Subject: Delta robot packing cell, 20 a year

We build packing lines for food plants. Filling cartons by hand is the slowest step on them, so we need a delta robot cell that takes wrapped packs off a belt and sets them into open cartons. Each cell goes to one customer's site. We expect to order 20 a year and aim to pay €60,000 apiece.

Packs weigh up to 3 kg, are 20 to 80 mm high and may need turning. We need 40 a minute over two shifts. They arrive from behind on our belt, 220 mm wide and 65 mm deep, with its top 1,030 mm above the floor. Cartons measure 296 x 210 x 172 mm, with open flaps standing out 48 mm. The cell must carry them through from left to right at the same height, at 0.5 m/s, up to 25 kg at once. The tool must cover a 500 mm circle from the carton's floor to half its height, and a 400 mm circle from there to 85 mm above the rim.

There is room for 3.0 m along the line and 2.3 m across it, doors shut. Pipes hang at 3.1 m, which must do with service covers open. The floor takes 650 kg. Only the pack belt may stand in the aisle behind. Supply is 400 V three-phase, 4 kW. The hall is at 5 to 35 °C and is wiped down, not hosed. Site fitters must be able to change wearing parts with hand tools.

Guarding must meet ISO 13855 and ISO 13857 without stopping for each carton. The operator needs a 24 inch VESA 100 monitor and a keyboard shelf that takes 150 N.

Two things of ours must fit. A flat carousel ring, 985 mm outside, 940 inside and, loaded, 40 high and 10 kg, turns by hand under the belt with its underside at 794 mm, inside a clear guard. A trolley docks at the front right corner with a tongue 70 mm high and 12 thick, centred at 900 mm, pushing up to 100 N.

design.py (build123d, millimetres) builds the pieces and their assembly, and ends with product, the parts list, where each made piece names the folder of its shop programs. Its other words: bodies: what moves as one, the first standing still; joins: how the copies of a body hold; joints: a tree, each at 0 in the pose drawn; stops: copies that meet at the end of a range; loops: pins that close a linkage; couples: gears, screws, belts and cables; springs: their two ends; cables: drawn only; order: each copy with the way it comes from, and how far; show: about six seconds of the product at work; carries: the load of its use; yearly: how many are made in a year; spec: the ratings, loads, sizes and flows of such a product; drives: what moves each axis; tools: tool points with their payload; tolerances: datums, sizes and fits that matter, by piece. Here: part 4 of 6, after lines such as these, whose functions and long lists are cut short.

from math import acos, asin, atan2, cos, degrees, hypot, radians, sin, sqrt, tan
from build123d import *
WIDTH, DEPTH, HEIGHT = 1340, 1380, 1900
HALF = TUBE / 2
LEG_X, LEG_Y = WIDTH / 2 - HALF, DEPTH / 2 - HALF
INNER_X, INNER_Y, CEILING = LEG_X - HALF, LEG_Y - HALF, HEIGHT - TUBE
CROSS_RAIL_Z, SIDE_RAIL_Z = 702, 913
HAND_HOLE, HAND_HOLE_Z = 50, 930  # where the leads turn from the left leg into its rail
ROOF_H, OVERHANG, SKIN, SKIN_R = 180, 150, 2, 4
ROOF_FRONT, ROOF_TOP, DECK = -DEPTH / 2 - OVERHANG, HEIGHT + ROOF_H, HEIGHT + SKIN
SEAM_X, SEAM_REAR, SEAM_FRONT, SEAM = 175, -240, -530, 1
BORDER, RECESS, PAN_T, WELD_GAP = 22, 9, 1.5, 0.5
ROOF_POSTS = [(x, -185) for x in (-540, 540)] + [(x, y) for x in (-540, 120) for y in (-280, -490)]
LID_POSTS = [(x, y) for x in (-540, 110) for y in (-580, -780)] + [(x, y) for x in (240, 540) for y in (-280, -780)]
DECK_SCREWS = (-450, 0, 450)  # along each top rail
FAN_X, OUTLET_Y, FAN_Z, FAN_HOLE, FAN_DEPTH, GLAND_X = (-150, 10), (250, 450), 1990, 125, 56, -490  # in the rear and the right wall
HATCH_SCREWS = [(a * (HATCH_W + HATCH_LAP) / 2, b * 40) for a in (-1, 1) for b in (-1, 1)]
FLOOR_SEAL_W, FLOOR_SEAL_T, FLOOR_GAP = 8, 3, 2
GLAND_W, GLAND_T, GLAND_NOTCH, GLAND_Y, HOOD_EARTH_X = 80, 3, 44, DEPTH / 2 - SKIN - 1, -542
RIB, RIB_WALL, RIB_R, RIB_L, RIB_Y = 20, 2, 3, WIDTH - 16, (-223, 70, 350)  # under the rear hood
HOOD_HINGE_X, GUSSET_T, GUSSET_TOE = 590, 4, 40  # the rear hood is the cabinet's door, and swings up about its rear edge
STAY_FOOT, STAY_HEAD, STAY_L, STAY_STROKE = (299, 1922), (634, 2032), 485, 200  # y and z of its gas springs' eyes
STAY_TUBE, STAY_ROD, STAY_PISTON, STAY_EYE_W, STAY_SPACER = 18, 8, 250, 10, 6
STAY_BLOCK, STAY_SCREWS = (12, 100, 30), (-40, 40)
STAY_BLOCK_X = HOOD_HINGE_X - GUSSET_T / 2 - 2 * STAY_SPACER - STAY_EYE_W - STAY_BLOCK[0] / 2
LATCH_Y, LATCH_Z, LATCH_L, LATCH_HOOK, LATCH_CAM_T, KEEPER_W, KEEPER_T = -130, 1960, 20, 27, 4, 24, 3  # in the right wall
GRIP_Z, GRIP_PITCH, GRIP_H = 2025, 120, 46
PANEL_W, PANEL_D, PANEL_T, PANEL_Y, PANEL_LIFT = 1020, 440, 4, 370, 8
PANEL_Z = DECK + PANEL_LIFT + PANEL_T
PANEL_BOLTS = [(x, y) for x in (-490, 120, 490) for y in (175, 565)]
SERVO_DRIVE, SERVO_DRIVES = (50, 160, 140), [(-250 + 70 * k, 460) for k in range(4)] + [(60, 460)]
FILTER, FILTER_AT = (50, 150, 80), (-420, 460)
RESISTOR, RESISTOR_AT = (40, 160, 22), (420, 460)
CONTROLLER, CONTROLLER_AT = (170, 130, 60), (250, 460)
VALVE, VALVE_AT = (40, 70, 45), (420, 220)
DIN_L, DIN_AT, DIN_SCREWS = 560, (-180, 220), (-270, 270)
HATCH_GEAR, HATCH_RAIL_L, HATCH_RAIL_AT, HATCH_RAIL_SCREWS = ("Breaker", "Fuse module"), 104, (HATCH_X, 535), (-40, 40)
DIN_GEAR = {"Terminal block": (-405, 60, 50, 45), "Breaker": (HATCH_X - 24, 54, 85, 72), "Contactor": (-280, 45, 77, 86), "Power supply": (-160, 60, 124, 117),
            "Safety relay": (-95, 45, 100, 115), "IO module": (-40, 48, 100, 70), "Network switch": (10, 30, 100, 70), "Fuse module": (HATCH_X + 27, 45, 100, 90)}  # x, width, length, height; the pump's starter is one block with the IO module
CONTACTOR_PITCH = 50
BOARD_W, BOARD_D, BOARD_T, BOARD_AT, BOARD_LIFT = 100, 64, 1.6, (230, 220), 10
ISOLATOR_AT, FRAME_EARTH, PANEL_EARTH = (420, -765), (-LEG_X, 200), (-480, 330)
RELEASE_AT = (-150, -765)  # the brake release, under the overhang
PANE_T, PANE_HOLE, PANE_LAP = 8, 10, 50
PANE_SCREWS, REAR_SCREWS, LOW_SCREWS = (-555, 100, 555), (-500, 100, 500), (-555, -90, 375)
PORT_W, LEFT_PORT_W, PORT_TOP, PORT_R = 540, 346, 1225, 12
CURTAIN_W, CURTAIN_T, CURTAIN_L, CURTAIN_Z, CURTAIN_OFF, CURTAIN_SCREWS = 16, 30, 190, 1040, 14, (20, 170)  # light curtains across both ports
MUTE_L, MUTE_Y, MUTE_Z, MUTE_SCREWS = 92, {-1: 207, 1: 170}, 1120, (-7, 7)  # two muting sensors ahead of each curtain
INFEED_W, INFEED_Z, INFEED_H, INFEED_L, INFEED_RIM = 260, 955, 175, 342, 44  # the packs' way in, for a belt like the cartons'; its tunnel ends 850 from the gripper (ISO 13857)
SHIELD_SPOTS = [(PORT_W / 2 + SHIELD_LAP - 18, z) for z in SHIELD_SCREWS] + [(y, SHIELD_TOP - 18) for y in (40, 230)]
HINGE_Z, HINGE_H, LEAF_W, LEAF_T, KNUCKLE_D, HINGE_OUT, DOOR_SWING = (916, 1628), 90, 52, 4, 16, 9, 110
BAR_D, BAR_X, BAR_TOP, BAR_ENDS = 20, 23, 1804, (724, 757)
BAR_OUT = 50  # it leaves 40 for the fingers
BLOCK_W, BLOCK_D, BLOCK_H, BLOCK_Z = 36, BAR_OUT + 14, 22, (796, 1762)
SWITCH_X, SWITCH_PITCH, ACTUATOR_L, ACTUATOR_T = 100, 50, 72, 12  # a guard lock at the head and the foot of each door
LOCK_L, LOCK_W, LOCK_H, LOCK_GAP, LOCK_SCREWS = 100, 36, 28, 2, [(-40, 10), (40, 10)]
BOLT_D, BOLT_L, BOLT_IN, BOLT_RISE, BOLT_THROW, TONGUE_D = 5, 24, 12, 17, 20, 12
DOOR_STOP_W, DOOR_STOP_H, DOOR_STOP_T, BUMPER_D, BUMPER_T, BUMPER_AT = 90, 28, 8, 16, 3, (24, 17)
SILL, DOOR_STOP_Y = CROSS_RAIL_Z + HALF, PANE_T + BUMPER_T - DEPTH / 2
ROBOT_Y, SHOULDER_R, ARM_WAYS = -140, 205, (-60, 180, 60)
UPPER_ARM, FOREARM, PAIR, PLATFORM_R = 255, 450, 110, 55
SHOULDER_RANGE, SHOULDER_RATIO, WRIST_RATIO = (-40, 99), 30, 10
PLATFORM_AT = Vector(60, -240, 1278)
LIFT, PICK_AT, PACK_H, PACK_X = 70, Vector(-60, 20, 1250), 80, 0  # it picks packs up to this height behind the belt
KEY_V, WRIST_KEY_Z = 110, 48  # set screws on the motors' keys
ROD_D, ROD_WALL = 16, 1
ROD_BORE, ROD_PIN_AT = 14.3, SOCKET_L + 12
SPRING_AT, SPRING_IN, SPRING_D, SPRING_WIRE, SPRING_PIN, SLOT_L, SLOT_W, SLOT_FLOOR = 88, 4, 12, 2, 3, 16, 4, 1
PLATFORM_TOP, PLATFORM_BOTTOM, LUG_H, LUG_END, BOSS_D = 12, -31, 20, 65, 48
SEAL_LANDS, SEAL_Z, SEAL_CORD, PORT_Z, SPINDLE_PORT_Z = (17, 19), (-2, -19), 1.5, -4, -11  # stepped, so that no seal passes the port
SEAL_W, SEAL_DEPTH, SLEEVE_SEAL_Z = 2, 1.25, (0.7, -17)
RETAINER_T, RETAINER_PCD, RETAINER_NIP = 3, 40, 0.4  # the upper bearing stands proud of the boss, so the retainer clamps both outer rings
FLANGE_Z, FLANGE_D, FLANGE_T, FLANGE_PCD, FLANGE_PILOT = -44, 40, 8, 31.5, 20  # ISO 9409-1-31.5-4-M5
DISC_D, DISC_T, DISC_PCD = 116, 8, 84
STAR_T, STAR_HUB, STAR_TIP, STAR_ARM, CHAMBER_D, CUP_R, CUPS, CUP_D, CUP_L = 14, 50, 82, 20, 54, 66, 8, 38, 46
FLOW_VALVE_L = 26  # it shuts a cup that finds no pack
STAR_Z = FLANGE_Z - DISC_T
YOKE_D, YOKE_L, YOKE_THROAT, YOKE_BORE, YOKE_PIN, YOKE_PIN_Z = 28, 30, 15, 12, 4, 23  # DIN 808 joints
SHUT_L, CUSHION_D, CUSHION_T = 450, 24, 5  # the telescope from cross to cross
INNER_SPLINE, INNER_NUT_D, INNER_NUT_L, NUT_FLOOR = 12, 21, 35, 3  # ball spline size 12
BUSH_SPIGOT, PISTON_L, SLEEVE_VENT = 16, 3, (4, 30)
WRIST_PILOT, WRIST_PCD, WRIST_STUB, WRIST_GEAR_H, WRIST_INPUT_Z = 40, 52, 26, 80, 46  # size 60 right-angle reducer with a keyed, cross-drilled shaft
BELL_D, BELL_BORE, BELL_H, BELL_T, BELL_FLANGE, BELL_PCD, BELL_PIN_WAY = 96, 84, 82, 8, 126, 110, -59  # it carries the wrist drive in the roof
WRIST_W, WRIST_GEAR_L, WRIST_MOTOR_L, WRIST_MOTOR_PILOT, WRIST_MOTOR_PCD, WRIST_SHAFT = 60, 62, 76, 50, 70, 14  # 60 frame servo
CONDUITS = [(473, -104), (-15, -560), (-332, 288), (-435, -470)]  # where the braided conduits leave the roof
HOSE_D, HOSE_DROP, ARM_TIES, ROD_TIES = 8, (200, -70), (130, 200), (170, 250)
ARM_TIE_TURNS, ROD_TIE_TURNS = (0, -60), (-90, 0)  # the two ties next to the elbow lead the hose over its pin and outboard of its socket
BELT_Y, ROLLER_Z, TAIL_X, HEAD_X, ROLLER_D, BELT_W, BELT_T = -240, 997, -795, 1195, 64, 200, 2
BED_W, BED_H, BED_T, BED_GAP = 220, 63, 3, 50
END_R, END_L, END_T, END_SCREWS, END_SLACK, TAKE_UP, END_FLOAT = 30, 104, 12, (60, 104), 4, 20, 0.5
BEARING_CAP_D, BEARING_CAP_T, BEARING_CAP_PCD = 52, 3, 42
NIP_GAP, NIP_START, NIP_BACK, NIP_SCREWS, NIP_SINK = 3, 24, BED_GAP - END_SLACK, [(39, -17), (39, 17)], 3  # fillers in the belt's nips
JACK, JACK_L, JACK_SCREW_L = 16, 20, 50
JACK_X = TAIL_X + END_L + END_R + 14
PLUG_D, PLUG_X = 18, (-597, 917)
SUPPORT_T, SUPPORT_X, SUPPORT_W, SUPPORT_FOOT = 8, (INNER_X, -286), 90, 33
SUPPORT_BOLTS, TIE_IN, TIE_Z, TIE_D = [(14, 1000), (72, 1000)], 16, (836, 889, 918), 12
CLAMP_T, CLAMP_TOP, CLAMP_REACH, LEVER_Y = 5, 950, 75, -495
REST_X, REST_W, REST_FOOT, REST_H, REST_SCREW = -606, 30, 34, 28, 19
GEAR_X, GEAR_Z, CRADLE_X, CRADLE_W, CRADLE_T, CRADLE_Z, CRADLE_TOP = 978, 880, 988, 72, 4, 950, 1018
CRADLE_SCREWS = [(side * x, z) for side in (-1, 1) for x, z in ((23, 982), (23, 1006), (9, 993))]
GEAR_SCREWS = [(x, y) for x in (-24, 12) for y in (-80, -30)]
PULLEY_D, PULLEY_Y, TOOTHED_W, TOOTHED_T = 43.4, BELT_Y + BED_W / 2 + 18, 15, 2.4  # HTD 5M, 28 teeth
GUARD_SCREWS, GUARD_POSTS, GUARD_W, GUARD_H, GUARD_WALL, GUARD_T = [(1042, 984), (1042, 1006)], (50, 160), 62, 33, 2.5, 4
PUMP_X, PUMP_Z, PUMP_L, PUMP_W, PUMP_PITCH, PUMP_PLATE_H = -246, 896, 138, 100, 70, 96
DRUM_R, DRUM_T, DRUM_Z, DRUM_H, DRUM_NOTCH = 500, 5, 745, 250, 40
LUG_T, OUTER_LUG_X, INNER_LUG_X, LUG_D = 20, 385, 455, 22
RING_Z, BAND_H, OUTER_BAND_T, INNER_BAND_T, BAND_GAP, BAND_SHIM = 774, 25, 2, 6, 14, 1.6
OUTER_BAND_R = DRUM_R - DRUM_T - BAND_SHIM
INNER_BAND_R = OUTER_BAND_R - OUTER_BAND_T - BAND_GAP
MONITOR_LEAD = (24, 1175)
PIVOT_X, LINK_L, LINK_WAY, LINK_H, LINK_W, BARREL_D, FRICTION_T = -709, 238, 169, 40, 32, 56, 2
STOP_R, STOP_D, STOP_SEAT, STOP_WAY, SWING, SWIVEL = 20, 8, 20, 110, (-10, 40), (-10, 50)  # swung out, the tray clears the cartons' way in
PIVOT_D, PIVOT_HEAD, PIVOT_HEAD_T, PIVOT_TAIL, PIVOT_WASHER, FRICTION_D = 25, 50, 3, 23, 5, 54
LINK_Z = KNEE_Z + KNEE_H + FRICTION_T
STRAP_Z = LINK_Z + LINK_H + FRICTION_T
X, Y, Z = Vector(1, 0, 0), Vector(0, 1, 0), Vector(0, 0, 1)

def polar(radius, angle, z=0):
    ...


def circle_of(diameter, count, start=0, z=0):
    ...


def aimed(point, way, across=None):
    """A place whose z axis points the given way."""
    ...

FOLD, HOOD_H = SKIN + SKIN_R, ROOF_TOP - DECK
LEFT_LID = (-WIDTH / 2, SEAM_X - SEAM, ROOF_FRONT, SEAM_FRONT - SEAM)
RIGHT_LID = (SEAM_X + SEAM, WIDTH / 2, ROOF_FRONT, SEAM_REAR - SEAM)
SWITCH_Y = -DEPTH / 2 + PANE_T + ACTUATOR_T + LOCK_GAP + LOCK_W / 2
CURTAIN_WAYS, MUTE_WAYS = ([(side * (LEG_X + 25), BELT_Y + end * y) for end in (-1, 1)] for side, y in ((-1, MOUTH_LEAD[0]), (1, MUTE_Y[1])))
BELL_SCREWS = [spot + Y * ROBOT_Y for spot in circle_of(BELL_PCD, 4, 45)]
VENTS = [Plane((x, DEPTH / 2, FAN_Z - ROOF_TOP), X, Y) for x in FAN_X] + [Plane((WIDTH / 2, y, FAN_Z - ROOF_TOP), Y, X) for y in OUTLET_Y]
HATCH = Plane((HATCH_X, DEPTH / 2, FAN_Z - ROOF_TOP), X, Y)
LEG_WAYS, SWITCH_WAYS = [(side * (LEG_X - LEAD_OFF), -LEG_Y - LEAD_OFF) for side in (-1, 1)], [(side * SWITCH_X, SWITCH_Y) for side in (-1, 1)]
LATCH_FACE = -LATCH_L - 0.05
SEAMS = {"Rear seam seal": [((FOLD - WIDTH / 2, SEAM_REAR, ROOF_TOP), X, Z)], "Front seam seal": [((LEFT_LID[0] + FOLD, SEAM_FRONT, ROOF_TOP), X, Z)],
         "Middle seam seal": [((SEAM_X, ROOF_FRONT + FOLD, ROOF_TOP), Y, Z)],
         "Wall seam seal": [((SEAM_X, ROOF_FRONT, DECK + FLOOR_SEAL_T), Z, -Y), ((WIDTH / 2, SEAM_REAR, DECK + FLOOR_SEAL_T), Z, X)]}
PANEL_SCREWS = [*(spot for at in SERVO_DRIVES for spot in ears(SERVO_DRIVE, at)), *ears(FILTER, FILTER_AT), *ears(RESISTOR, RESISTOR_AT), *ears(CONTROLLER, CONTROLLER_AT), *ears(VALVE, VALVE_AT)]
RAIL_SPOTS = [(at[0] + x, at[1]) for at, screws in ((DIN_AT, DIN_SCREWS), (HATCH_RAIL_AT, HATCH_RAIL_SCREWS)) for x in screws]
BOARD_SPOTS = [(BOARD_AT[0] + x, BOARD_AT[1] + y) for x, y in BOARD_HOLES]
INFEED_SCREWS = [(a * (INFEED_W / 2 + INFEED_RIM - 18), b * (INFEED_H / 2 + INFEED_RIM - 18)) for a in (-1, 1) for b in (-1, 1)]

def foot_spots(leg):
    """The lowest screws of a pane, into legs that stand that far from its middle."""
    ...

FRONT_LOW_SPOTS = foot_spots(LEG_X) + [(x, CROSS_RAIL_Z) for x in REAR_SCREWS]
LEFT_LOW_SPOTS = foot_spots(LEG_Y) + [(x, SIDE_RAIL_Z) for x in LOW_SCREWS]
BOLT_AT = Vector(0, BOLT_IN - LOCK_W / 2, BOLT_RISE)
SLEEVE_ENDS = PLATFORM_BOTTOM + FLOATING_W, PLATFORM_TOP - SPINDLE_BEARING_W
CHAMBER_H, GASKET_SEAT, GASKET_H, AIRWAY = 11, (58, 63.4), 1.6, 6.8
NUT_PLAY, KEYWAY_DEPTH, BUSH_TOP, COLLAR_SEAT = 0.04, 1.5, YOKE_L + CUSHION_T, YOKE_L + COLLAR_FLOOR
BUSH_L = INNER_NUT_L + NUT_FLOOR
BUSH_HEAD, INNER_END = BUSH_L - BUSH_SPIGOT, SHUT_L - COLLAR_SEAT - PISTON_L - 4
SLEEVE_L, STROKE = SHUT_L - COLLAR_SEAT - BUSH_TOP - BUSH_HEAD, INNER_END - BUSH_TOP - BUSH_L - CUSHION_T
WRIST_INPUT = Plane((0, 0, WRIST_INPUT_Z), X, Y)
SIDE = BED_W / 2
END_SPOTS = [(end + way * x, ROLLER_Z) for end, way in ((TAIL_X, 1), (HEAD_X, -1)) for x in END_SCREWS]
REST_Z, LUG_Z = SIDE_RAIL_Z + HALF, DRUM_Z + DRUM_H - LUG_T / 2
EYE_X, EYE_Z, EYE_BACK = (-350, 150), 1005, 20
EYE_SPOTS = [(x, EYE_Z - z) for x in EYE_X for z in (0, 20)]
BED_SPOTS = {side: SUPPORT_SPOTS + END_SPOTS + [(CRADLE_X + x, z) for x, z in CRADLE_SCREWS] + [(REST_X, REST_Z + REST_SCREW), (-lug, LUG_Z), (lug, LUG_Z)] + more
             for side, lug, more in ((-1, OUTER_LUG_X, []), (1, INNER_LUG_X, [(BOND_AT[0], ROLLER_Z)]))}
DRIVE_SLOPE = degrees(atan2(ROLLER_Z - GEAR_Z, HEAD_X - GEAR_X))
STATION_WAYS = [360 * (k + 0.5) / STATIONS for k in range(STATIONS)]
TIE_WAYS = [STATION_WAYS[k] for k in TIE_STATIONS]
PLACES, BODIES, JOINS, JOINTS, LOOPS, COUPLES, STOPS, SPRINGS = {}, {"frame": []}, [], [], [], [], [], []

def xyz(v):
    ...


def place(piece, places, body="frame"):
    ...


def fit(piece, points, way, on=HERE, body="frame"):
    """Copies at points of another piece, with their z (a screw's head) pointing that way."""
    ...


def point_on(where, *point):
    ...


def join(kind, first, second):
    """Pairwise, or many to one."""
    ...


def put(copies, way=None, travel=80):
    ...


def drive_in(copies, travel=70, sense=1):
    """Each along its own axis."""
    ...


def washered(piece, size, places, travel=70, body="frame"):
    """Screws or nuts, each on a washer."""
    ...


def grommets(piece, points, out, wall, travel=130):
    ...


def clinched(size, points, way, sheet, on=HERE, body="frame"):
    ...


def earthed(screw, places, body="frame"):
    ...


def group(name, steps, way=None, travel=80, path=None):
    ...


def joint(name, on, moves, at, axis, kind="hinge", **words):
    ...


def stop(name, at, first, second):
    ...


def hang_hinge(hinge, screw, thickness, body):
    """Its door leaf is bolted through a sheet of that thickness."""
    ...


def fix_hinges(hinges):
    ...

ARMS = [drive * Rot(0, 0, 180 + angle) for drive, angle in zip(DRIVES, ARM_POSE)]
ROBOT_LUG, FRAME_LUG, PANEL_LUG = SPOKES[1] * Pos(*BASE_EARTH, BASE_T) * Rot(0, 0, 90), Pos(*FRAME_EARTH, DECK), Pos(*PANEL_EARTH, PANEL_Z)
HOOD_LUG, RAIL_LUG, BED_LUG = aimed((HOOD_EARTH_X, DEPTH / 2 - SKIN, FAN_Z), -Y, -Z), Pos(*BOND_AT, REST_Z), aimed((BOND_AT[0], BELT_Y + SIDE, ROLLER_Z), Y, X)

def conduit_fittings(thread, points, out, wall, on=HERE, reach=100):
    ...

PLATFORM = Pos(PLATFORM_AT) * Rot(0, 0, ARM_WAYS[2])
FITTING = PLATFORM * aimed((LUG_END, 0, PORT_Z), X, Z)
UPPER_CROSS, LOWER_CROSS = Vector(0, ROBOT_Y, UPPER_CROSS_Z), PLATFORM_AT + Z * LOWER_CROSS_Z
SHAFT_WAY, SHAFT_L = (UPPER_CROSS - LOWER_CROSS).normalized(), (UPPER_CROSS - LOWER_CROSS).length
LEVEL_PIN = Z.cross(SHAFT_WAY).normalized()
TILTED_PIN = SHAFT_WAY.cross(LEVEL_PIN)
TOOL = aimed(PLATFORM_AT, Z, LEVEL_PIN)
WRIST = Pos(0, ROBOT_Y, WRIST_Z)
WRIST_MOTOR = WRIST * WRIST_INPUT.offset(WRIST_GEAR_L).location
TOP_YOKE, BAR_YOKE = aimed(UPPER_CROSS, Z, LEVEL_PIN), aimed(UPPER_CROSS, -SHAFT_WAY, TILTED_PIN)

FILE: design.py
def yoke_pin(yoke, shaft, body, travel=32):
    pin = fit("Yoke pin", [(0, -YOKE_D / 2, YOKE_PIN_Z)], Y, yoke, body)
    join("press", pin, shaft)
    return drive_in(pin, travel)


def build_wrist_drive():
    pinion, turning = WRIST * WRIST_INPUT.location, aimed(WRIST.position, Z, LEVEL_PIN)
    output, sun, shaft = place("Wrist reducer output", turning, "wrist shaft"), place("Wrist reducer sun", pinion, "wrist rotor"), place("Wrist motor rotor", WRIST_MOTOR, "wrist rotor")
    servo = [place(name, WRIST_MOTOR)[0] for name in ("Wrist motor housing", "Wrist motor stator", "Wrist motor front bearing", "Wrist motor rear bearing", "Wrist motor encoder")] + shaft
    steps = put(place("Wrist bell", Pos(0, ROBOT_Y, DECK))) + put(place("Wrist reducer housing", WRIST) + output + sun, Z)
    steps += drive_in(fit("Cap screw M5x16, thread lock", circle_of(WRIST_PCD, 4, 45, -BELL_T), -Z, WRIST), 100) + put(servo, Y)
    steps += drive_in(fit("Cap screw M5x20, thread lock", circle_of(WRIST_MOTOR_PCD, 4, 45, 10), Z, WRIST_MOTOR), 90) + drive_in(fit("Set screw M5x6, thread lock", [(15, 0, WRIST_KEY_Z)], X, pinion, "wrist rotor"))
    joint("wrist", "frame", "wrist shaft", WRIST.position, Z)  # endless: the vacuum passes through the spindle
    joint("wrist rotor", "frame", "wrist rotor", WRIST_MOTOR.position, Y)
    COUPLES.append({"follows": "wrist rotor", "drive": "wrist", "ratio": WRIST_RATIO, "between": sun + output, "unit": True})
    return group("wrist drive", steps, Z) + drive_in(fit("Button screw M6x20", [spot + Z * (DECK + BELL_T) for spot in BELL_SCREWS], Z), 170)


def build_telescope():
    """Two stages, 450 to 781 from cross to cross. The workspace takes 467 to 763, so the cushions are met only in a fault."""
    down, up, bottom = BAR_YOKE, aimed(LOWER_CROSS, SHAFT_WAY, TILTED_PIN), aimed(LOWER_CROSS, -Z, LEVEL_PIN)
    inner, outer, head = "telescope bar", "telescope tube", down * Pos(0, 0, BUSH_TOP + SHAFT_L - SHUT_L)
    upper = place("Keyed yoke", TOP_YOKE, "wrist shaft") + place("Joint cross", aimed(UPPER_CROSS, SHAFT_WAY, LEVEL_PIN), "upper cross") + place("Joint yoke", down, inner)
    lower = place("Joint yoke", up, outer) + place("Joint cross", aimed(LOWER_CROSS, SHAFT_WAY, LEVEL_PIN), "lower cross") + place("Joint yoke", bottom, "tool")
    bar, piston, top_pad = place("Inner spline shaft", down, inner), place("Telescope piston", down * Pos(0, 0, INNER_END), inner), place("Small cushion", down * Pos(0, 0, YOKE_L), inner)
    collar, tube = place("Telescope collar", up, outer), place("Telescope tube", up * Pos(0, 0, COLLAR_SEAT), outer)
    bush, nut, end_pad = place("Telescope bush", head, outer), place("Inner spline nut", head, outer), place("Small cushion", head * Pos(0, 0, BUSH_L), outer)
    join("glue", collar + bush + nut + end_pad + top_pad, tube + tube + bush + bush + upper[2:])
    slid = lambda *pieces: [step for piece in pieces for step in put(piece, -SHAFT_WAY, SHUT_L)]
    steps = put(bar + nut) + slid(bush, end_pad, piston) + drive_in(fit("Set screw M4x5, thread lock", [(0, INNER_NUT_D / 2 - KEYWAY_DEPTH + 5, INNER_NUT_L / 2)], Y, head, outer), 20)
    steps += drive_in(place("Button screw M5x12, thread lock", down * Pos(0, 0, INNER_END + PISTON_L), inner)) + slid(tube, collar, lower)
    steps += yoke_pin(up, collar, outer) + put(top_pad, SHAFT_WAY) + put(upper, SHAFT_WAY) + yoke_pin(down, bar, inner)
    steps = group("telescope", steps, -Z, 400) + yoke_pin(TOP_YOKE, ["Wrist reducer output-1"], "wrist shaft", 70)
    joint("upper joint tilt", "wrist shaft", "upper cross", UPPER_CROSS, LEVEL_PIN)
    joint("upper joint lean", "upper cross", inner, UPPER_CROSS, TILTED_PIN)
    travel = [round(length - SHAFT_L, 2) for length in (SHUT_L, SHUT_L + STROKE)]
    joint("telescope", inner, outer, point_on(head, 0, 0, INNER_NUT_L / 2), -SHAFT_WAY, "slide", range=travel)
    stop("telescope", travel[0], nut, top_pad)
    stop("telescope", travel[1], end_pad, piston)
    joint("lower joint lean", outer, "lower cross", LOWER_CROSS, TILTED_PIN)
    LOOPS.extend({"between": ["lower cross", "tool"], "at": xyz(LOWER_CROSS + LEVEL_PIN * trunnion), "axis": xyz(LEVEL_PIN)} for trunnion in (-10, 10))
    return steps + group("platform", build_platform(), -Z) + yoke_pin(bottom, ["Tool spindle-1"], "tool")


def build_platform():
    plate, spindle = place("Platform", PLATFORM, "platform"), place("Tool spindle", TOOL, "tool")
    studs = place("Ball stud", [aimed(PLATFORM_AT + polar(PLATFORM_R, way) + polar(PAIR / 2, way + side), polar(1, way + side)) for way in ARM_WAYS for side in (-90, 90)], "platform")
    sleeve = place("Seal sleeve", PLATFORM, "platform")
    gaskets = fit("Sleeve seal", [(0, 0, z) for z in SLEEVE_SEAL_Z], Z, PLATFORM, "platform")  # the retainer alone holds the sleeve, so both bearings come out
    steps = put(plate) + drive_in(studs, 16) + drive_in(place("Hose fitting", FITTING, "platform"))
    floating, fixed = ([place(f"{name} bearing {which} ring", TOOL * Pos(0, 0, z), body)[0] for which, body in (("outer", "platform"), ("inner", "tool"))]
                       for name, z in (("Floating", PLATFORM_BOTTOM), ("Spindle", SLEEVE_ENDS[1])))
    steps += put(floating, Z) + group("sleeve", put(sleeve) + put(gaskets[:1], Z) + put(gaskets[1:], -Z), Z) + put(fixed, Z)
    steps += put(place("Bearing retainer", PLATFORM * Pos(0, 0, PLATFORM_TOP), "platform"), Z)
    steps += drive_in(fit("Button screw M3x8", circle_of(RETAINER_PCD, 3, 60, PLATFORM_TOP + RETAINER_T), Z, PLATFORM, "platform"))
    seals = [fit(piece, [(0, 0, z)], Z, TOOL, "tool")[0] for piece, z in zip(("Upper rotary seal", "Lower rotary seal"), SEAL_Z)]
    dowel = fit("Dowel 5x12", [(FLANGE_PCD / 2, 0, FLANGE_Z - 4)], Z, TOOL, "tool")
    join("press", dowel, spindle)
    steps += group("spindle", put(spindle) + put(seals[1:], Z) + put(seals[:1], Z) + put(dowel, -Z), -Z)
    return steps + drive_in(place("Spindle nut", TOOL * Pos(0, 0, PLATFORM_TOP), "tool"))


def rod_place(k, side):
    across = polar(side, ARM_WAYS[k] + 90)
    elbow, ball = point_on(ARMS[k], UPPER_ARM, 0, 0) + across * PAIR / 2, PLATFORM_AT + polar(PLATFORM_R, ARM_WAYS[k]) + across * PAIR / 2
    along = (ball - elbow).normalized()
    out = (across - along * across.dot(along)).normalized()
    return aimed(elbow, along, out)


def build_forearms():
    steps, ways_in = [], {"1a": [-Y * 900], "1b": [X * 150, Y * 480, -Z * 900], "2a": [Y * 200, -Z * 900], "2b": [-Y * 230, -Z * 900], "3a": [polar(45, -20), Y * 300, -Z * 900], "3b": [Y * 1200]}
    for k in range(3):
        anchors = []
        for side, letter in ((1, "b"), (-1, "a")):
            rod, body = rod_place(k, side), f"forearm {k + 1}{letter}"
            ends, along, out = [rod, rod * Pos(0, 0, FOREARM) * Rot(180, 0, 0)], Plane(rod).z_dir, Plane(rod).x_dir
            elbow, ball = (end.position for end in ends)
            tube, sockets = place("Forearm tube", rod, body), place("Forearm socket", ends, body)
            liners = fit("Socket liner", [elbow, ball], out, body=body)
            pins = place("Spring anchor pin", [end * aimed((-SPRING_IN, -6, SPRING_AT), Y) for end in ends], body)
            pins += place("Socket pin", [end * aimed((0, -ROD_D / 2, ROD_PIN_AT), Y) for end in ends], body)
            join("glue", sockets, tube)
            join("press", liners + pins, sockets * 3)
            steps += group(body + " rod", put(tube) + drive_in(sockets, 30, -1) + put(liners, -out) + drive_in(pins), path=[out * 14, *ways_in[body[-2:]]])
            joint(f"elbow {k + 1}{letter}", f"upper arm {k + 1}", body, elbow, along, "ball")
            if (k, side) == (0, -1):
                joint("platform ball", body, "platform", ball, along, "ball")
                joint("spindle", "platform", "tool", PLATFORM_AT, Z)
            else:
                LOOPS.append({"between": [body, "platform"], "at": xyz(ball), "axis": xyz(polar(1, ARM_WAYS[k] + 90)), "type": "ball"})
            anchors.append((body, [point_on(end, -SPRING_IN, 0, SPRING_AT) for end in ends]))
        (first, starts), (second, stops) = anchors
        for a, b in zip(starts, stops):
            spring = place("Forearm spring", aimed((a + b) / 2, b - a, Plane(rod).y_dir.cross(b - a)), first)
            SPRINGS.append({"copy": spring[0], "from": [first, xyz(a)], "to": [second, xyz(b)]})
            steps.append({"put": spring, "in_place": "opened"})  # stretched and hooked over its two pins
    return steps


HOSE_ROD = Plane(rod_place(2, -1))
HOSE_SIDE = HOSE_ROD.y_dir * (1 if HOSE_ROD.y_dir.Z > 0 else -1)
ARM_TIE_PLACES = [ARMS[2] * aimed((x, 0, 0), X, -Z) * Rot(0, 0, turn) for x, turn in zip(ARM_TIES, ARM_TIE_TURNS)]
ROD_TIE_PLACES = [aimed(HOSE_ROD.origin + HOSE_ROD.z_dir * z, HOSE_ROD.z_dir, HOSE_SIDE) * Rot(0, 0, turn) for z, turn in zip(ROD_TIES, ROD_TIE_TURNS)]


def tie_hose():
    upper, lower = place("Arm hose tie", ARM_TIE_PLACES, "upper arm 3"), place("Forearm hose tie", ROD_TIE_PLACES, "forearm 3a")
    join("tie", upper, ["Arm tube-3"])
    join("tie", lower, ["Forearm tube-6"])
    return [{"put": upper + lower, "in_place": "tied"}]


def build_gripper():
    disc_at, star = TOOL * Pos(0, 0, FLANGE_Z), TOOL * Pos(0, 0, STAR_Z)
    steps = put(place("Spindle seal", disc_at * Pos(0, 0, 3.4), "tool"), -Z) + put(place("Gripper disc", disc_at, "tool"), -Z)
    steps += drive_in(fit("Bonded seal", circle_of(FLANGE_PCD, 4, 45), -Z, star, "tool")) + drive_in(fit("Cap screw M5x16, thread lock", circle_of(FLANGE_PCD, 4, 45, -1), -Z, star, "tool"))
    head = put(place("Gripper manifold", star, "tool")) + drive_in(place("Airway plug, thread sealant", [star * aimed(tip - Z * 6.5, tip) for tip in circle_of(2 * STAR_TIP, CUPS)], "tool"), 20)
    head += put(place("Flow valve", [star * Pos(spot) for spot in circle_of(2 * CUP_R, CUPS, 0, -STAR_T)], "tool"), -Z)
    head += put(fit("Suction cup", circle_of(2 * CUP_R, CUPS, 0, -STAR_T - FLOW_VALVE_L), Z, star, "tool"), -Z) + put(place("Manifold seal", star * Pos(0, 0, -GASKET_H / 2), "tool"), Z)
    return steps + group("gripper", head, -Z) + drive_in(fit("Cap screw M5x20, thread lock", circle_of(DISC_PCD, 4, 22.5, -STAR_T), -Z, star, "tool"))


LINE = Pos(0, BELT_Y, 0)


def both_sides(piece, spots, out):
    """Screws from each side of the conveyor."""
    return drive_in([name for side in (-1, 1) for name in fit(piece, [(x, side * (SIDE + out), z) for x, z in spots], side * Y, LINE)], 40)


def through_mouth(copy, side, first):
    """In by the left tunnel's mouth, over the belt and down beside it."""
    return {"put": copy, "path": [xyz(move) for move in (first, Z * 120, -side * Y * SIDE, -X * 300)]}

def build_conveyor():
    bed = place("Conveyor bed", LINE)
    blocks = place("Jack block", [LINE * aimed((JACK_X, side * (SIDE + JACK / 2), ROLLER_Z), X, Y) for side in (-1, 1)])
    plugs = fit("Blanking plug", [(x, -SIDE, ROLLER_Z + 2) for x in PLUG_X], -Y, LINE)
    join("weld", blocks, bed)
    join("snap", plugs, bed)
    steps = put(bed) + put(blocks, Z) + drive_in(plugs)
    for size, side, spots in ((6, -1, BED_SPOTS[-1]), (6, 1, BED_SPOTS[1]), (4, 1, GUARD_SCREWS + EYE_SPOTS)):
        steps += clinched(size, [(x, side * (SIDE - BED_T), z) for x, z in spots], -side * Y, bed, LINE)
    for name, x, way, spots in (("tail", TAIL_X, 1, END_SPOTS[:2]), ("head", HEAD_X, -1, END_SPOTS[2:])):
        body = name + " roller"
        roller = place(body.capitalize(), LINE * aimed((x, 0, ROLLER_Z), Y, X), body)
        filler = place("Nip guard", LINE * aimed((x, 0, ROLLER_Z), Y, way * X))
        fixings = [(x + way * u, ROLLER_Z + z) for u, z in NIP_SCREWS]
        inserts = [copy for side in (-1, 1) for copy in fit("Insert M4", [(u, side * SIDE, z) for u, z in fixings], side * Y, LINE)]
        join("press", inserts, filler)
        ends = put(filler) + drive_in(inserts) + put(roller, -way * X)
        for side in (-1, 1):
            seat = LINE * aimed((x, side * SIDE, ROLLER_Z), side * Y, way * X)
            plate, outer, inner = place("Tail plate" if way > 0 else "End plate", seat), place("Roller bearing outer ring", seat), place("Roller bearing inner ring", seat, body)
            join("press", outer + inner, plate + roller)
            ends += put(outer + inner, side * Y) + put(plate, side * Y)
            if way > 0:
                cap = seat * Pos(0, 0, END_T)
                ends += put(place("Bearing cap", cap), side * Y) + drive_in(fit("Button screw M3x8", circle_of(BEARING_CAP_PCD, 4, 45, BEARING_CAP_T), Z, cap), 20)
        steps += group(name + " end", ends + both_sides("Button screw M4x16", fixings, END_T - NIP_SINK), -way * X, 140) + both_sides("Button screw M6x20", spots, END_T)
        joint(body, "frame", body, (x, BELT_Y, ROLLER_Z), Y)
    belt = place("Conveyor belt", LINE * aimed((TAIL_X, 0, ROLLER_Z), Y, X))
    steps += [{"put": belt, "in_place": "wound"}] + drive_in(fit("Jack screw", [(TAIL_X + END_L + END_R + JACK_SCREW_L, side * (SIDE + JACK / 2), ROLLER_Z) for side in (-1, 1)], X, LINE), 45)
    rests = [LINE * Pos(REST_X, 0, REST_Z) * Rot(0, 0, turn) * Pos(0, SIDE) for turn in (0, 180)]
    steps = group("conveyor", steps + earthed("Short earth screw", [BED_LUG]), path=[Z * 10, X * 1600])
    for side, rest in zip((1, -1), rests):
        steps += [through_mouth(place("Rest angle", rest), side, side * Y * 20), through_mouth(fit("Button screw M6x10", [(0, 3, REST_SCREW)], Y, rest), side, side * Y * 30),
                  through_mouth(place("Button screw M6x16", rest * Pos(0, REST_SCREW + 3, 3)), side, Z * 20)]

    for edge, way in zip(SUPPORT_X, (-1, 1)):
        plates = place("Support plate", [LINE * aimed((edge, side * (SIDE + SUPPORT_T / 2) + way * SUPPORT_T / 2, 0), -way * Y, way * X) for side in (-1, 1)])
        tie_x = edge + way * TIE_IN
        if way < 0:
            hook = LINE * Pos(INNER_X - CLAMP_T, 0, SIDE_RAIL_Z - HALF - CLAMP_T)
            angle = place("Clamp angle", hook)
            join("weld", plates, angle)
            support = put(angle) + put(plates, -X, 120)
        else:
            pump = LINE * aimed((PUMP_X, 0, PUMP_Z), -X, Y)
            carrier = place("Pump plate", LINE * Pos(PUMP_X, 0, PUMP_Z))
            support = put(carrier) + [step for side in (-1, 1) for step in clinched(6, [(tie_x, side * (SIDE - 3), z) for z in TIE_Z[1:]], -side * Y, carrier, LINE)] + put(place("Vacuum pump", pump), -X)
            support += drive_in(fit("Button screw M6x12", [(a * PUMP_PITCH / 2, b * PUMP_PITCH / 2, -3) for a in (-1, 1) for b in (-1, 1)], -Z, pump))
            support += put(plates, X, 120) + both_sides("Button screw M6x16", [(tie_x, z) for z in TIE_Z[1:]], SUPPORT_T)
        support += put(fit("Tie rod", [(tie_x, 0, TIE_Z[0])], Y, LINE), -Z) + both_sides("Button screw M6x16", [(tie_x, TIE_Z[0])], SUPPORT_T)
        steps += group(("right" if way < 0 else "left") + " support", support, -Z, 200) + both_sides("Hex bolt M6x16", [(edge + way * x, z) for x, z in SUPPORT_BOLTS], SUPPORT_T)
    steps += drive_in(fit("Hex bolt M8x20", [(HALF + CLAMP_T, 70, 0)], -Z, hook) + place("Clamp lever", hook * aimed((HALF + CLAMP_T, LEVER_Y - BELT_Y, 0), -Z, X)))

    gear = LINE * Pos(GEAR_X, 0, GEAR_Z)
    unit = place("Belt gearbox", gear) + place("Belt motor", gear * aimed((-39, -58, 0), -X, Y)) + place("Belt gearbox shaft", gear * aimed((0, 0, 0), Y, X), "belt drive")
    drive = put(unit) + put(place("Drive cradle", LINE * Pos(CRADLE_X, 0, 0)), Z) + drive_in(fit("Button screw M6x16", [(CRADLE_X + x, y, CRADLE_Z + CRADLE_T) for x, y in GEAR_SCREWS], Z, LINE))
    steps += group("belt gearmotor", drive, -Z, 100) + both_sides("Button screw M6x12", [(CRADLE_X + x, z) for x, z in CRADLE_SCREWS], CRADLE_T)
    pulleys, guard = [], gear * aimed((0, SIDE + END_T, 0), Y, X) * Rot(0, 0, -DRIVE_SLOPE)
    steps += put(fit("Guard spacer", [(x, SIDE, z) for x, z in GUARD_SCREWS], Y, LINE), Y) + put(place("Guard plate", guard), Y)
    steps += drive_in(fit("Button screw M4x22", [(x, SIDE + END_T + GUARD_T, z) for x, z in GUARD_SCREWS], Y, LINE))
    for body, x, z in (("head roller", HEAD_X, ROLLER_Z), ("belt drive", GEAR_X, GEAR_Z)):
        hub = aimed((x, PULLEY_Y, z), Y, X)
        pulleys += place("Toothed pulley", hub, body)
        steps += put(pulleys[-1:], Y) + drive_in(fit("Set screw M5x8, thread lock", [(14, 0, 22)], X, hub, body), 20)
    toothed = place("Toothed belt", hub * Rot(0, 0, -DRIVE_SLOPE))
    # The toothed belt is endless, and goes over the flanges while the head roller is slid back
    steps += [{"put": toothed, "in_place": "wound"}] + put(place("Belt guard", guard * Pos(0, 0, GUARD_T)), Y)
    steps += drive_in(fit("Button screw M4x8", [(x, 0, GUARD_T + 4) for x in GUARD_POSTS], Z, guard))
    steps += put(place("Photo eye", [LINE * Pos(x, SIDE, EYE_Z) for x in EYE_X]), Y) + drive_in(fit("Button screw M4x8", [(x, SIDE + 3, z) for x, z in EYE_SPOTS], Y, LINE))
    joint("belt", "frame", "belt drive", gear.position, Y)
    COUPLES.append({"follows": "head roller", "drive": "belt", "between": pulleys, "belt": toothed[0]})
    COUPLES.append({"follows": "tail roller", "drive": "head roller", "between": ["Tail roller-1", "Head roller-1"], "belt": belt[0]})
    return steps


def build_drum():
    halves = [Pos(0, 0, RING_Z) * Rot(0, 0, turn) for turn in (0, 180)]
    radial = lambda radius, ways: [aimed(polar(radius, way, RING_Z), polar(1, way)) for way in ways]
    inner, outer = place("Inner band", halves), place("Outer band", halves)
    rear, front = place("Rear drum half", Pos(0, 0, DRUM_Z)), place("Front drum half", Pos(0, 0, DRUM_Z) * Rot(0, 0, 180))
    lugs = [place(name, [Pos(0, 0, LUG_Z) * Rot(0, turn, 0) for turn in (0, 180)]) for name in ("Outer drum lug", "Inner drum lug")]
    join("weld", inner[:1] + outer[:1], inner[1:] + outer[1:])
    join("glue", rear + lugs[0] + lugs[1], front)
    track = put(inner[:1]) + put(inner[1:], -Y) + drive_in(place("Ring roller", radial(INNER_BAND_R, [way for way in STATION_WAYS if way not in TIE_WAYS])), 20)
    track += group("outer band", put(outer[:1]) + put(outer[1:], -Y), -Z) + put(place("Ring spacer", radial(INNER_BAND_R, TIE_WAYS)), Z)
    steps = put(front) + put(rear, Y) + put(lugs[0] + lugs[1], Z) + group("roller ring", track, -Z) + put(place("Washer M6", radial(OUTER_BAND_R, TIE_WAYS)), -Z)  # shims
    steps += washered("Button screw M6x30", 6, radial(DRUM_R, TIE_WAYS))
    seats = [LINE * aimed((end * x, side * (SIDE + LUG_D), LUG_Z), side * Y) for side, x in ((-1, OUTER_LUG_X), (1, INNER_LUG_X)) for end in (-1, 1)]
    return group("drum", steps, -Z, 400) + washered("Button screw M6x30", 6, seats, 35)


def rail_spot(name):
    return Vector(DIN_GEAR[name][0], (HATCH_RAIL_AT if name in HATCH_GEAR else DIN_AT)[1], PANEL_Z)


def build_panel():
    deck = Pos(0, 0, PANEL_Z)
    plate = place("Panel plate", deck * Pos(0, 0, -PANEL_T))
    steps = put(plate) + clinched(6, [(*PANEL_EARTH, -PANEL_T)], -Z, plate, deck)
    units = [("Shoulder servo drive", SERVO_DRIVES[:3]), ("Small servo drive", SERVO_DRIVES[3:]), ("Mains filter", [FILTER_AT]), ("Braking resistor", [RESISTOR_AT]), ("Motion controller", [CONTROLLER_AT]), ("Vacuum valve", [VALVE_AT])]
    steps += put([name for piece, spots in units for name in place(piece, [deck * Pos(*spot) for spot in spots])], Z)
    steps += drive_in(fit("Button screw M4x6", [(*spot, 2) for spot in PANEL_SCREWS], Z, deck), 160)
    rail = place("DIN rail", deck * Pos(*DIN_AT)) + place("Short DIN rail", deck * Pos(*HATCH_RAIL_AT))
    steps += put(rail, Z, 160) + drive_in(fit("Button screw M4x6", [(*spot, 1) for spot in RAIL_SPOTS], Z, deck))
    gear = [place(name, Pos(rail_spot(name)))[0] for name in DIN_GEAR] + place("Contactor", Pos(rail_spot("Contactor") + X * CONTACTOR_PITCH))
    join("snap", gear, [rail[name in HATCH_GEAR] for name in [*DIN_GEAR, "Contactor"]])
    steps += put(gear, Z, 160) + drive_in(fit("Board pillar", BOARD_SPOTS, Z, deck)) + put(place("Brake board", deck * Pos(*BOARD_AT, BOARD_LIFT)), Z)
    steps += drive_in(fit("Cap screw M3x6", [(*spot, BOARD_LIFT + BOARD_T) for spot in BOARD_SPOTS], Z, deck))
    at = lambda z: [(*spot, z) for spot in PANEL_BOLTS]
    steps = put(fit("Panel spacer", at(DECK), Z), Z) + group("control panel", steps, Z, 200) + drive_in(fit("Button screw M6x22", at(PANEL_Z), Z)) + drive_in(fit("Lock nut M6", at(HEIGHT), -Z))
    return steps + earthed("Earth screw", [FRAME_LUG]) + earthed("Short earth screw", [PANEL_LUG])


def build_roof_floor():
    spots = [(x, side * LEG_Y, DECK) for x in DECK_SCREWS for side in (-1, 1)] + [(side * LEG_X, y, DECK) for y in DECK_SCREWS for side in (-1, 1)]
    floor, bracket = place("Roof floor", Pos(0, 0, HEIGHT)), place("Gland bracket", Pos(GLAND_X, GLAND_Y, DECK))
    keeper = place("Latch keeper", Pos(WIDTH / 2 - LATCH_L - LATCH_CAM_T / 2, LATCH_Y + KEEPER_T / 2, DECK))
    join("weld", bracket + keeper, floor)
    steps = group("roof floor", put(floor) + put(bracket + keeper, Z), Z) + drive_in(fit("Button screw M6x16", spots, Z))
    for thread, ways in ((32, CONDUITS[:3]), (25, CONDUITS[3:])):
        steps += conduit_fittings(thread, [(*spot, HEIGHT) for spot in ways], -Z, SKIN)
    steps += drive_in(fit("Supply gland", [(GLAND_X, GLAND_Y, FAN_Z)], Y)) + drive_in(fit("Gland nut", [(GLAND_X, GLAND_Y - GLAND_T, FAN_Z)], -Y))
    for piece, ways in (("Wide cable sleeve", LEG_WAYS), ("Narrow cable sleeve", SWITCH_WAYS)):
        steps += grommets(piece, [(*spot, DECK) for spot in ways], Z, "Roof floor-1")
    steps += grommets("Large grommet", [(WIDTH / 2, BELT_Y, SIDE_RAIL_Z)], X, "Right rail-1") + grommets("Large grommet", [(-INNER_X, BELT_Y, SIDE_RAIL_Z)], X, "Left rail-1")
    steps += grommets("Small grommet", [(-WIDTH / 2, MONITOR_LEAD[0] - LEG_Y, MONITOR_LEAD[1])], -X, "Left front leg-1")
    plug, seal = fit("Hand hole plug", [(-INNER_X, -LEG_Y, HAND_HOLE_Z)], X), place("Floor seal", Pos(0, 0, DECK))
    join("snap", plug, ["Left front leg-1"])
    join("glue", seal, floor)
    for ways, rail in ((CURTAIN_WAYS, "Left rail-1"), (MUTE_WAYS, "Right rail-1")):
        steps += grommets("Small grommet", [(*spot, REST_Z) for spot in ways], Z, rail, 30)
    steps += drive_in(plug) + put(seal, Z, 200)
    for behind, head, at in (("Isolator block", "Isolator knob", ISOLATOR_AT), ("Release contact block", "Brake release button", RELEASE_AT)):
        steps += put(place(behind, aimed((*at, DECK), -Z, X)), Z) + put(place(head, aimed((*at, HEIGHT), -Z, X)), -Z)
    return steps


HOOD_AXIS, STAY_EYES = Vector(0, DEPTH / 2 + HINGE_OUT, DECK), [Vector(0, *eye) for eye in (STAY_FOOT, STAY_HEAD)]
STAY_WAY = STAY_EYES[1] - STAY_EYES[0]


def stay_angle(length):
    """Between a gas spring's two eyes, seen from the hood's hinge."""
    a, b = ((eye - HOOD_AXIS).length for eye in STAY_EYES)
    return degrees(acos((a ** 2 + b ** 2 - length ** 2) / (2 * a * b)))


HOOD_SWING = round(stay_angle(STAY_L) - stay_angle(STAY_WAY.length), 2)


def build_stay(side, name):
    face, out = HOOD_HINGE_X - GUSSET_T / 2, STAY_SPACER + STAY_EYE_W / 2
    foot, head = (eye + X * side * (face - out) for eye in STAY_EYES)
    tube, rod = place("Gas spring tube", aimed(head, -STAY_WAY, X), name + " tube"), place("Gas spring rod", aimed(foot, STAY_WAY, X), name + " rod")
    upper, lower, base = aimed(head + X * side * out, -side * X), aimed(foot - X * side * out, side * X), Pos(side * STAY_BLOCK_X, STAY_FOOT[0], DECK)
    steps = put(tube + rod) + put(place("Stay spacer", lower), -side * X) + put(place("Stay block", base), -side * X) + drive_in(place("Shoulder screw, thread lock", lower))
    steps = drive_in(place("Stay spacer", upper, "hood"), 20) + group(name, steps, -Z, 200) + drive_in(place("Shoulder screw, thread lock", upper, "hood"), 30)
    joint(name + " foot", "frame", name + " rod", foot, X)
    travel = [round(length - STAY_WAY.length, 2) for length in (STAY_L - STAY_STROKE, STAY_L)]
    joint(name, name + " rod", name + " tube", head - STAY_WAY.normalized() * (STAY_L - STAY_PISTON + 5), STAY_WAY.normalized(), "slide", range=travel)
    for end in travel:
        stop(name, end, tube, rod)
    LOOPS.append({"between": [name + " tube", "hood"], "at": xyz(head), "axis": xyz(X)})
    return steps + drive_in(fit("Lock nut M6", [(0, 0, -GUSSET_T)], -Z, upper, "hood"), 20)


def build_rear_hood():
    """The cabinet's door. Its gas springs leave the hand 70 N to lift, and hold it open; shut, it lies on two posts."""
    top, body, wall = Pos(0, 0, ROOF_TOP), "hood", WIDTH / 2
    hood, ribs = place("Rear hood", top, body), place("Hood rib", [top * Pos(0, y, -SKIN - RIB / 2) for y in RIB_Y], body)
    gussets = place("Hood gusset", [aimed((side * HOOD_HINGE_X - GUSSET_T / 2, 0, 0), X, Y) for side in (-1, 1)], body)
    vents, hatch = [place(piece, top * seat.location, body)[0] for piece, seat in zip(2 * ["Filter fan"] + 2 * ["Outlet filter"], VENTS)], top * HATCH.location
    join("weld", ribs + gussets, hood)  # in stitches
    join("snap", vents, hood)
    parts = put(hood) + put(ribs + gussets, -Z, 200) + clinched(4, [(*spot, -SKIN) for spot in HATCH_SCREWS], -Z, hood, hatch, body) + put(place("Service hatch", hatch, body), Y)
    parts += drive_in(fit("Button screw M4x8", [(*spot, SKIN) for spot in HATCH_SCREWS], Z, hatch, body))
    parts += drive_in(vents) + earthed("Short earth screw", [HOOD_LUG], body) + drive_in(fit("Lock nut M6", [(0, 0, -SKIN)], -Z, HOOD_LUG, body))
    hinges = [aimed(HOOD_AXIS + X * side * HOOD_HINGE_X, -X, -Z) for side in (-1, 1)]
    parts += [step for hinge in hinges for step in hang_hinge(hinge, "Button screw M6x16", SKIN, body)]
    latch, grip = (aimed((wall, LATCH_Y, z), X, Y) for z in (LATCH_Z, GRIP_Z))
    housing, spindle, hook = place("Latch housing", latch, body), place("Latch spindle", latch, "hood latch"), place("Latch hook", latch, "hood latch")
    parts += put(housing + spindle, X) + drive_in(fit("Latch nut", [(0, 0, -SKIN)], -Z, latch, body)) + put(hook, -X)
    parts += drive_in(fit("Button screw M4x8", [(0, 0, LATCH_FACE - LATCH_CAM_T)], -Z, latch, "hood latch"))
    parts += put(place("Hood handle", grip, body), X) + washered("Button screw M6x12", 6, [grip * aimed((side * GRIP_PITCH / 2, 0, -SKIN), -Z) for side in (-1, 1)], body=body)
    parts += build_stay(-1, "left gas spring") + build_stay(1, "right gas spring")
    rests = fit("Roof post", [(*spot, DECK) for spot in ROOF_POSTS[:2]], Z)
    steps = put(rests, Z) + drive_in(fit("Button screw M6x10", [(*spot, HEIGHT) for spot in ROOF_POSTS[:2]], -Z), 120) + group("rear hood", parts, path=[Y * 12, Z * 200])
    steps += fix_hinges(hinges) + drive_in([screw for base in PLACES["Stay block"] for screw in fit("Button screw M6x12", [(0, y, -SKIN) for y in STAY_SCREWS], -Z, base)], 40)
    joint("hood", "frame", body, hinges[0].position, -X, range=[0, HOOD_SWING], after={"hood latch": 90}, holds_by=["Gas spring tube-1", "Gas spring rod-1"])
    stop("hood", 0, hood, rests)
    stop("hood", HOOD_SWING, ["Gas spring tube-1"], ["Gas spring rod-1"])
    joint("hood latch", body, "hood latch", latch.position - X * LATCH_L / 2, X, range=[0, 90], holds_by=housing + spindle)
    for end in (0, 90):
        stop("hood latch", end, hook, housing)
    return steps


def build_hoods():
    top, steps = Pos(0, 0, ROOF_TOP), build_rear_hood()
    for name, post, spots, size in (("Middle", "Roof post", ROOF_POSTS[2:], None), ("Left", "Lid post", LID_POSTS[:4], LEFT_LID), ("Right", "Lid post", LID_POSTS[4:], RIGHT_LID)):
        carrier = hood = place(name + " hood", top)
        parts = put(hood)
        if size:
            x, y = sum(size[:2]) / 2, sum(size[2:]) / 2
            carrier = place(name + " top panel", top * Pos(x, y, -SKIN - RECESS))
            front = place(name + " front panel", top * aimed((x, ROOF_FRONT + SKIN + RECESS, -HOOD_H / 2), -Y, X))
            join("weld", carrier + front, hood)
            parts += put(carrier, -Z, 200) + put(front, -Z, 200)
        posts = fit(post, [(*spot, DECK) for spot in spots], Z)
        join("weld", posts, carrier)
        parts += put(posts, -Z, 200)
        if not size:
            # The left wall's seams are sealed from inside, so that the wall stays smooth.
            seals = place("Side seam seal", [aimed((SKIN - WIDTH / 2, y, DECK + FLOOR_SEAL_T), Z, -Y) for y in (SEAM_FRONT, SEAM_REAR)])
            join("glue", seals, hood)
            parts += put(seals, X)
        steps += group(name.lower() + " hood", parts, Z, 200) + [put(fit("Button screw M6x10", [(*spot, HEIGHT)], -Z), -Z, 100)[0] for spot in spots]
    for (piece, seams), hood in zip(SEAMS.items(), ("Rear", "Middle", "Right", "Right")):
        for start, way, out in seams:
            seal = place(piece, aimed(start, way, out.cross(way)), "hood" if hood == "Rear" else "frame")
            join("glue", seal, [hood + " hood-1"])
            steps += put(seal, out)
    return steps


PORT_X = WIDTH / 2 + PANE_T


def curtain_places(side):
    """The sender and the receiver on the outside of the left (-1) or right port."""
    width = LEFT_PORT_W if side < 0 else PORT_W
    return [aimed((side * PORT_X, BELT_Y + end * (width / 2 + CURTAIN_OFF), CURTAIN_Z + CURTAIN_L / 2), end * side * Z, -end * Y) for end in (-1, 1)]


def watch_port(side):
    steps = []
    for piece, bar, end in zip(("Light curtain sender", "Light curtain receiver"), curtain_places(side), (-1, 1)):
        sensor = aimed((side * PORT_X, BELT_Y + end * MUTE_Y[side], MUTE_Z), -X, -end * Y)
        steps += put(place(piece, bar), side * X) + drive_in(fit("Button screw M4x16", [(0, -PANE_T, z - CURTAIN_L / 2) for z in CURTAIN_SCREWS], -Y, bar))
        steps += put(place("Muting sensor", sensor), -X) + drive_in(fit("Button screw M4x16", [(0, y, -PANE_T) for y in MUTE_SCREWS], -Z, sensor))
    return steps


def bolt_to_pane(spots, out):
    """spots lie on the pane's inner face."""
    return drive_in(fit("Button screw M6x25", [spot + out * 2 * PANE_T for spot in spots], out)) + washered("Lock nut M6", 6, [aimed(spot, -out) for spot in spots])


def build_left_port():
    mouth = place("Tunnel mouth", aimed((-WIDTH / 2, BELT_Y, 0), -X, -Y))
    walls = place("Tunnel wall", [aimed((-INNER_X, BELT_Y + y, 0), Y, -X) for y in (-LEFT_PORT_W / 2 - PANE_T, LEFT_PORT_W / 2)])
    roof = place("Tunnel roof", aimed((-INNER_X, BELT_Y, PORT_TOP), Z, -X))
    for first, second in ((walls + roof, mouth), (walls, roof), (walls + roof, ["Left pane-1"])):
        join("glue", first, second)  # solvent cement
    return group("left tunnel", put(mouth) + watch_port(-1) + put(walls, X) + put(roof, X), -X)


def build_right_port():
    shields = place("Port shield", [aimed((WIDTH / 2 + PANE_T * (1.5 - end / 2), BELT_Y, 0), end * X, end * Y) for end in (-1, 1)])
    return put(shields, X) + bolt_to_pane([Vector(WIDTH / 2, BELT_Y + end * y, z) for end in (-1, 1) for y, z in SHIELD_SPOTS], X) + watch_port(1)


def build_infeed_port():
    port = aimed((PICK_AT.X, DEPTH / 2 + PANE_T, INFEED_Z + INFEED_H / 2), Y, -X)
    rim = place("Infeed flange", port)
    walls = place("Infeed wall", [port * aimed((side * INFEED_W / 2, 0, PANE_T), side * X, Z) for side in (-1, 1)])
    decks = place("Infeed deck", [port * aimed((0, side * INFEED_H / 2, PANE_T), side * Y, Z) for side in (-1, 1)])
    for first, second in ((walls + decks, rim), (walls, decks[:1]), (walls, decks[1:])):
        join("glue", first, second)  # solvent cement
    return group("infeed tunnel", put(rim) + put(walls, Y) + drive_in(decks), Y) + bolt_to_pane([point_on(port, *spot, -PANE_T) for spot in INFEED_SCREWS], Y)


def build_pane(name, origin, out, row, port, screws=PANE_SCREWS, face=1, leg=0):
    """face: -1 for the pane that is screwed on from inside. leg: how far from the middle the legs stand that hold the pane's foot."""
    pane = aimed(origin, out, Z.cross(out))
    steps = group(name.lower(), put(place(name, pane)) + port, out * face, 200)
    spots = [(face * x, z, PANE_T * (face > 0)) for x in screws for z in (row, HEIGHT - HALF)] + [(*spot, PANE_T) for spot in foot_spots(leg) if leg]
    return steps + drive_in(fit("Pane screw", spots, Z * face, pane), 40)


def build_lower_panes():
    """They go on after the drum, which comes in under the front rail."""
    steps = []
    for name, origin, out, spots in (("Front lower pane", Y * -DEPTH / 2, -Y, FRONT_LOW_SPOTS), ("Left lower pane", X * -WIDTH / 2, -X, LEFT_LOW_SPOTS)):
        pane = aimed(origin, out, Z.cross(out))
        steps += put(place(name, pane), out, 200) + drive_in(fit("Pane screw", [(*spot, PANE_T) for spot in spots], Z, pane), 40)
    return steps


def build_lock(name, seat):
    lock, bolt = place("Guard lock", seat), place("Guard lock bolt", seat, name)
    joint(name, "frame", name, point_on(seat, *BOLT_AT + X * (BOLT_L / 2 - 2)), Plane(seat).x_dir, "slide", range=[0, BOLT_THROW], holds_by=lock + bolt)
    for end in (0, BOLT_THROW):
        stop(name, end, bolt, lock)
    return drive_in(lock + bolt, 30) + drive_in(fit("Button screw M4x30", [(*spot, LOCK_H - 4) for spot in LOCK_SCREWS], Z, seat), 40)


def build_doors():
    # A clear door twists easily, so it is locked at head and foot.
    front = -DEPTH / 2
    bumpers = {side: fit("Door bumper", [(side * BUMPER_AT[0], DOOR_STOP_Y, z) for z in (SILL + BUMPER_AT[1], CEILING - BUMPER_AT[1])], Y) for side in (-1, 1)}
    steps = put(bumpers[-1] + bumpers[1], -Y) + grommets("Small grommet", [(*spot, SILL) for spot in SWITCH_WAYS], Z, "Front rail-1")
    for side, body, bar, bottom in ((-1, "left door", "Long door bar", front), (1, "right door", "Short door bar", front + PANE_T)):
        locks = {f"{body} {end} bolt": aimed((side * SWITCH_X, SWITCH_Y, z), up * Z, up * X) for end, z, up in (("head", CEILING, -1), ("foot", SILL, 1))}
        steps += [step for name, seat in locks.items() for step in build_lock(name, seat)]
        join("glue", bumpers[side], ["Door stop-1", "Door stop-2"])
        door = place("Door", aimed((0, bottom, 0), -side * Y, side * X), body)
        hinges = [Pos(side * INNER_X, front - HINGE_OUT, z) * Rot(0, 90 - 90 * side, 0) for z in HINGE_Z]
        leaf = put(door) + [step for hinge in hinges for step in hang_hinge(hinge, "Button screw M6x25", PANE_T, body)]
        grip = Pos(side * BAR_X, front - BAR_OUT)
        leaf += put(place("Bar block", [grip * Pos(0, 0, z) for z in BLOCK_Z], body), -Y) + put(place(bar, grip, body), Z, 1100)
        leaf += washered("Button screw M6x60", 6, [aimed((side * BAR_X, front + PANE_T, z), Y) for z in BLOCK_Z], body=body)
        for z in (CEILING - BOLT_RISE, SILL + BOLT_RISE):
            seat = aimed((side * SWITCH_X, front + PANE_T, z), Y, X)
            leaf += put(place("Door actuator", seat, body), Y) + drive_in(fit("Security screw M4x16", [(x * SWITCH_PITCH / 2, 0, -PANE_T) for x in (-1, 1)], -Z, seat, body))
        built, hung = group(body + " leaf", leaf, -Y)
        steps += [built, {**hung, "aside": {BODIES[name][0]: xyz(Plane(seat).x_dir * BOLT_THROW) for name, seat in locks.items()}}] + fix_hinges(hinges)
        joint(body, "frame", body, hinges[0].position, side * Z, range=[0, DOOR_SWING], after=dict.fromkeys(locks, BOLT_THROW))
        stop(body, 0, door, bumpers[side])
        stop(body, DOOR_SWING, *([f"Hinge {leaf} leaf-{len(PLACES['Hinge door leaf'])}"] for leaf in ("door", "frame")))
    return steps


PIVOT = Pos(PIVOT_X, -LEG_Y)
LINK = PIVOT * Pos(0, 0, LINK_Z) * Rot(0, 0, LINK_WAY)

STRAP = PIVOT * Pos(polar(LINK_L, LINK_WAY, STRAP_Z))


def friction_seat(name, on, moves, holder, piece, seat, limits):
    """The piece turns on an acetal disc; a hardened pin in an arc ends its swing."""
    pin, pad = place("Stop pin", seat * Pos(STOP_R, 0, -FRICTION_T - STOP_SEAT), on), place("Friction disc", seat * Pos(0, 0, -FRICTION_T), on)
    join("press", pin, holder)
    joint(name, on, moves, seat.position, Z, range=list(limits), holds_by=pad + piece)
    for end in limits:
        stop(name, end, piece, pin)
    return put(pin, Z) + put(pad, Z)


def pivot_nut(pin, grip, body):
    """It sets the friction."""
    return drive_in(fit("Pivot washer", [(0, 0, -grip)], -Z, pin, body), 30) + drive_in(fit("Lock nut M12", [(0, 0, -grip - PIVOT_WASHER)], -Z, pin, body), 30)
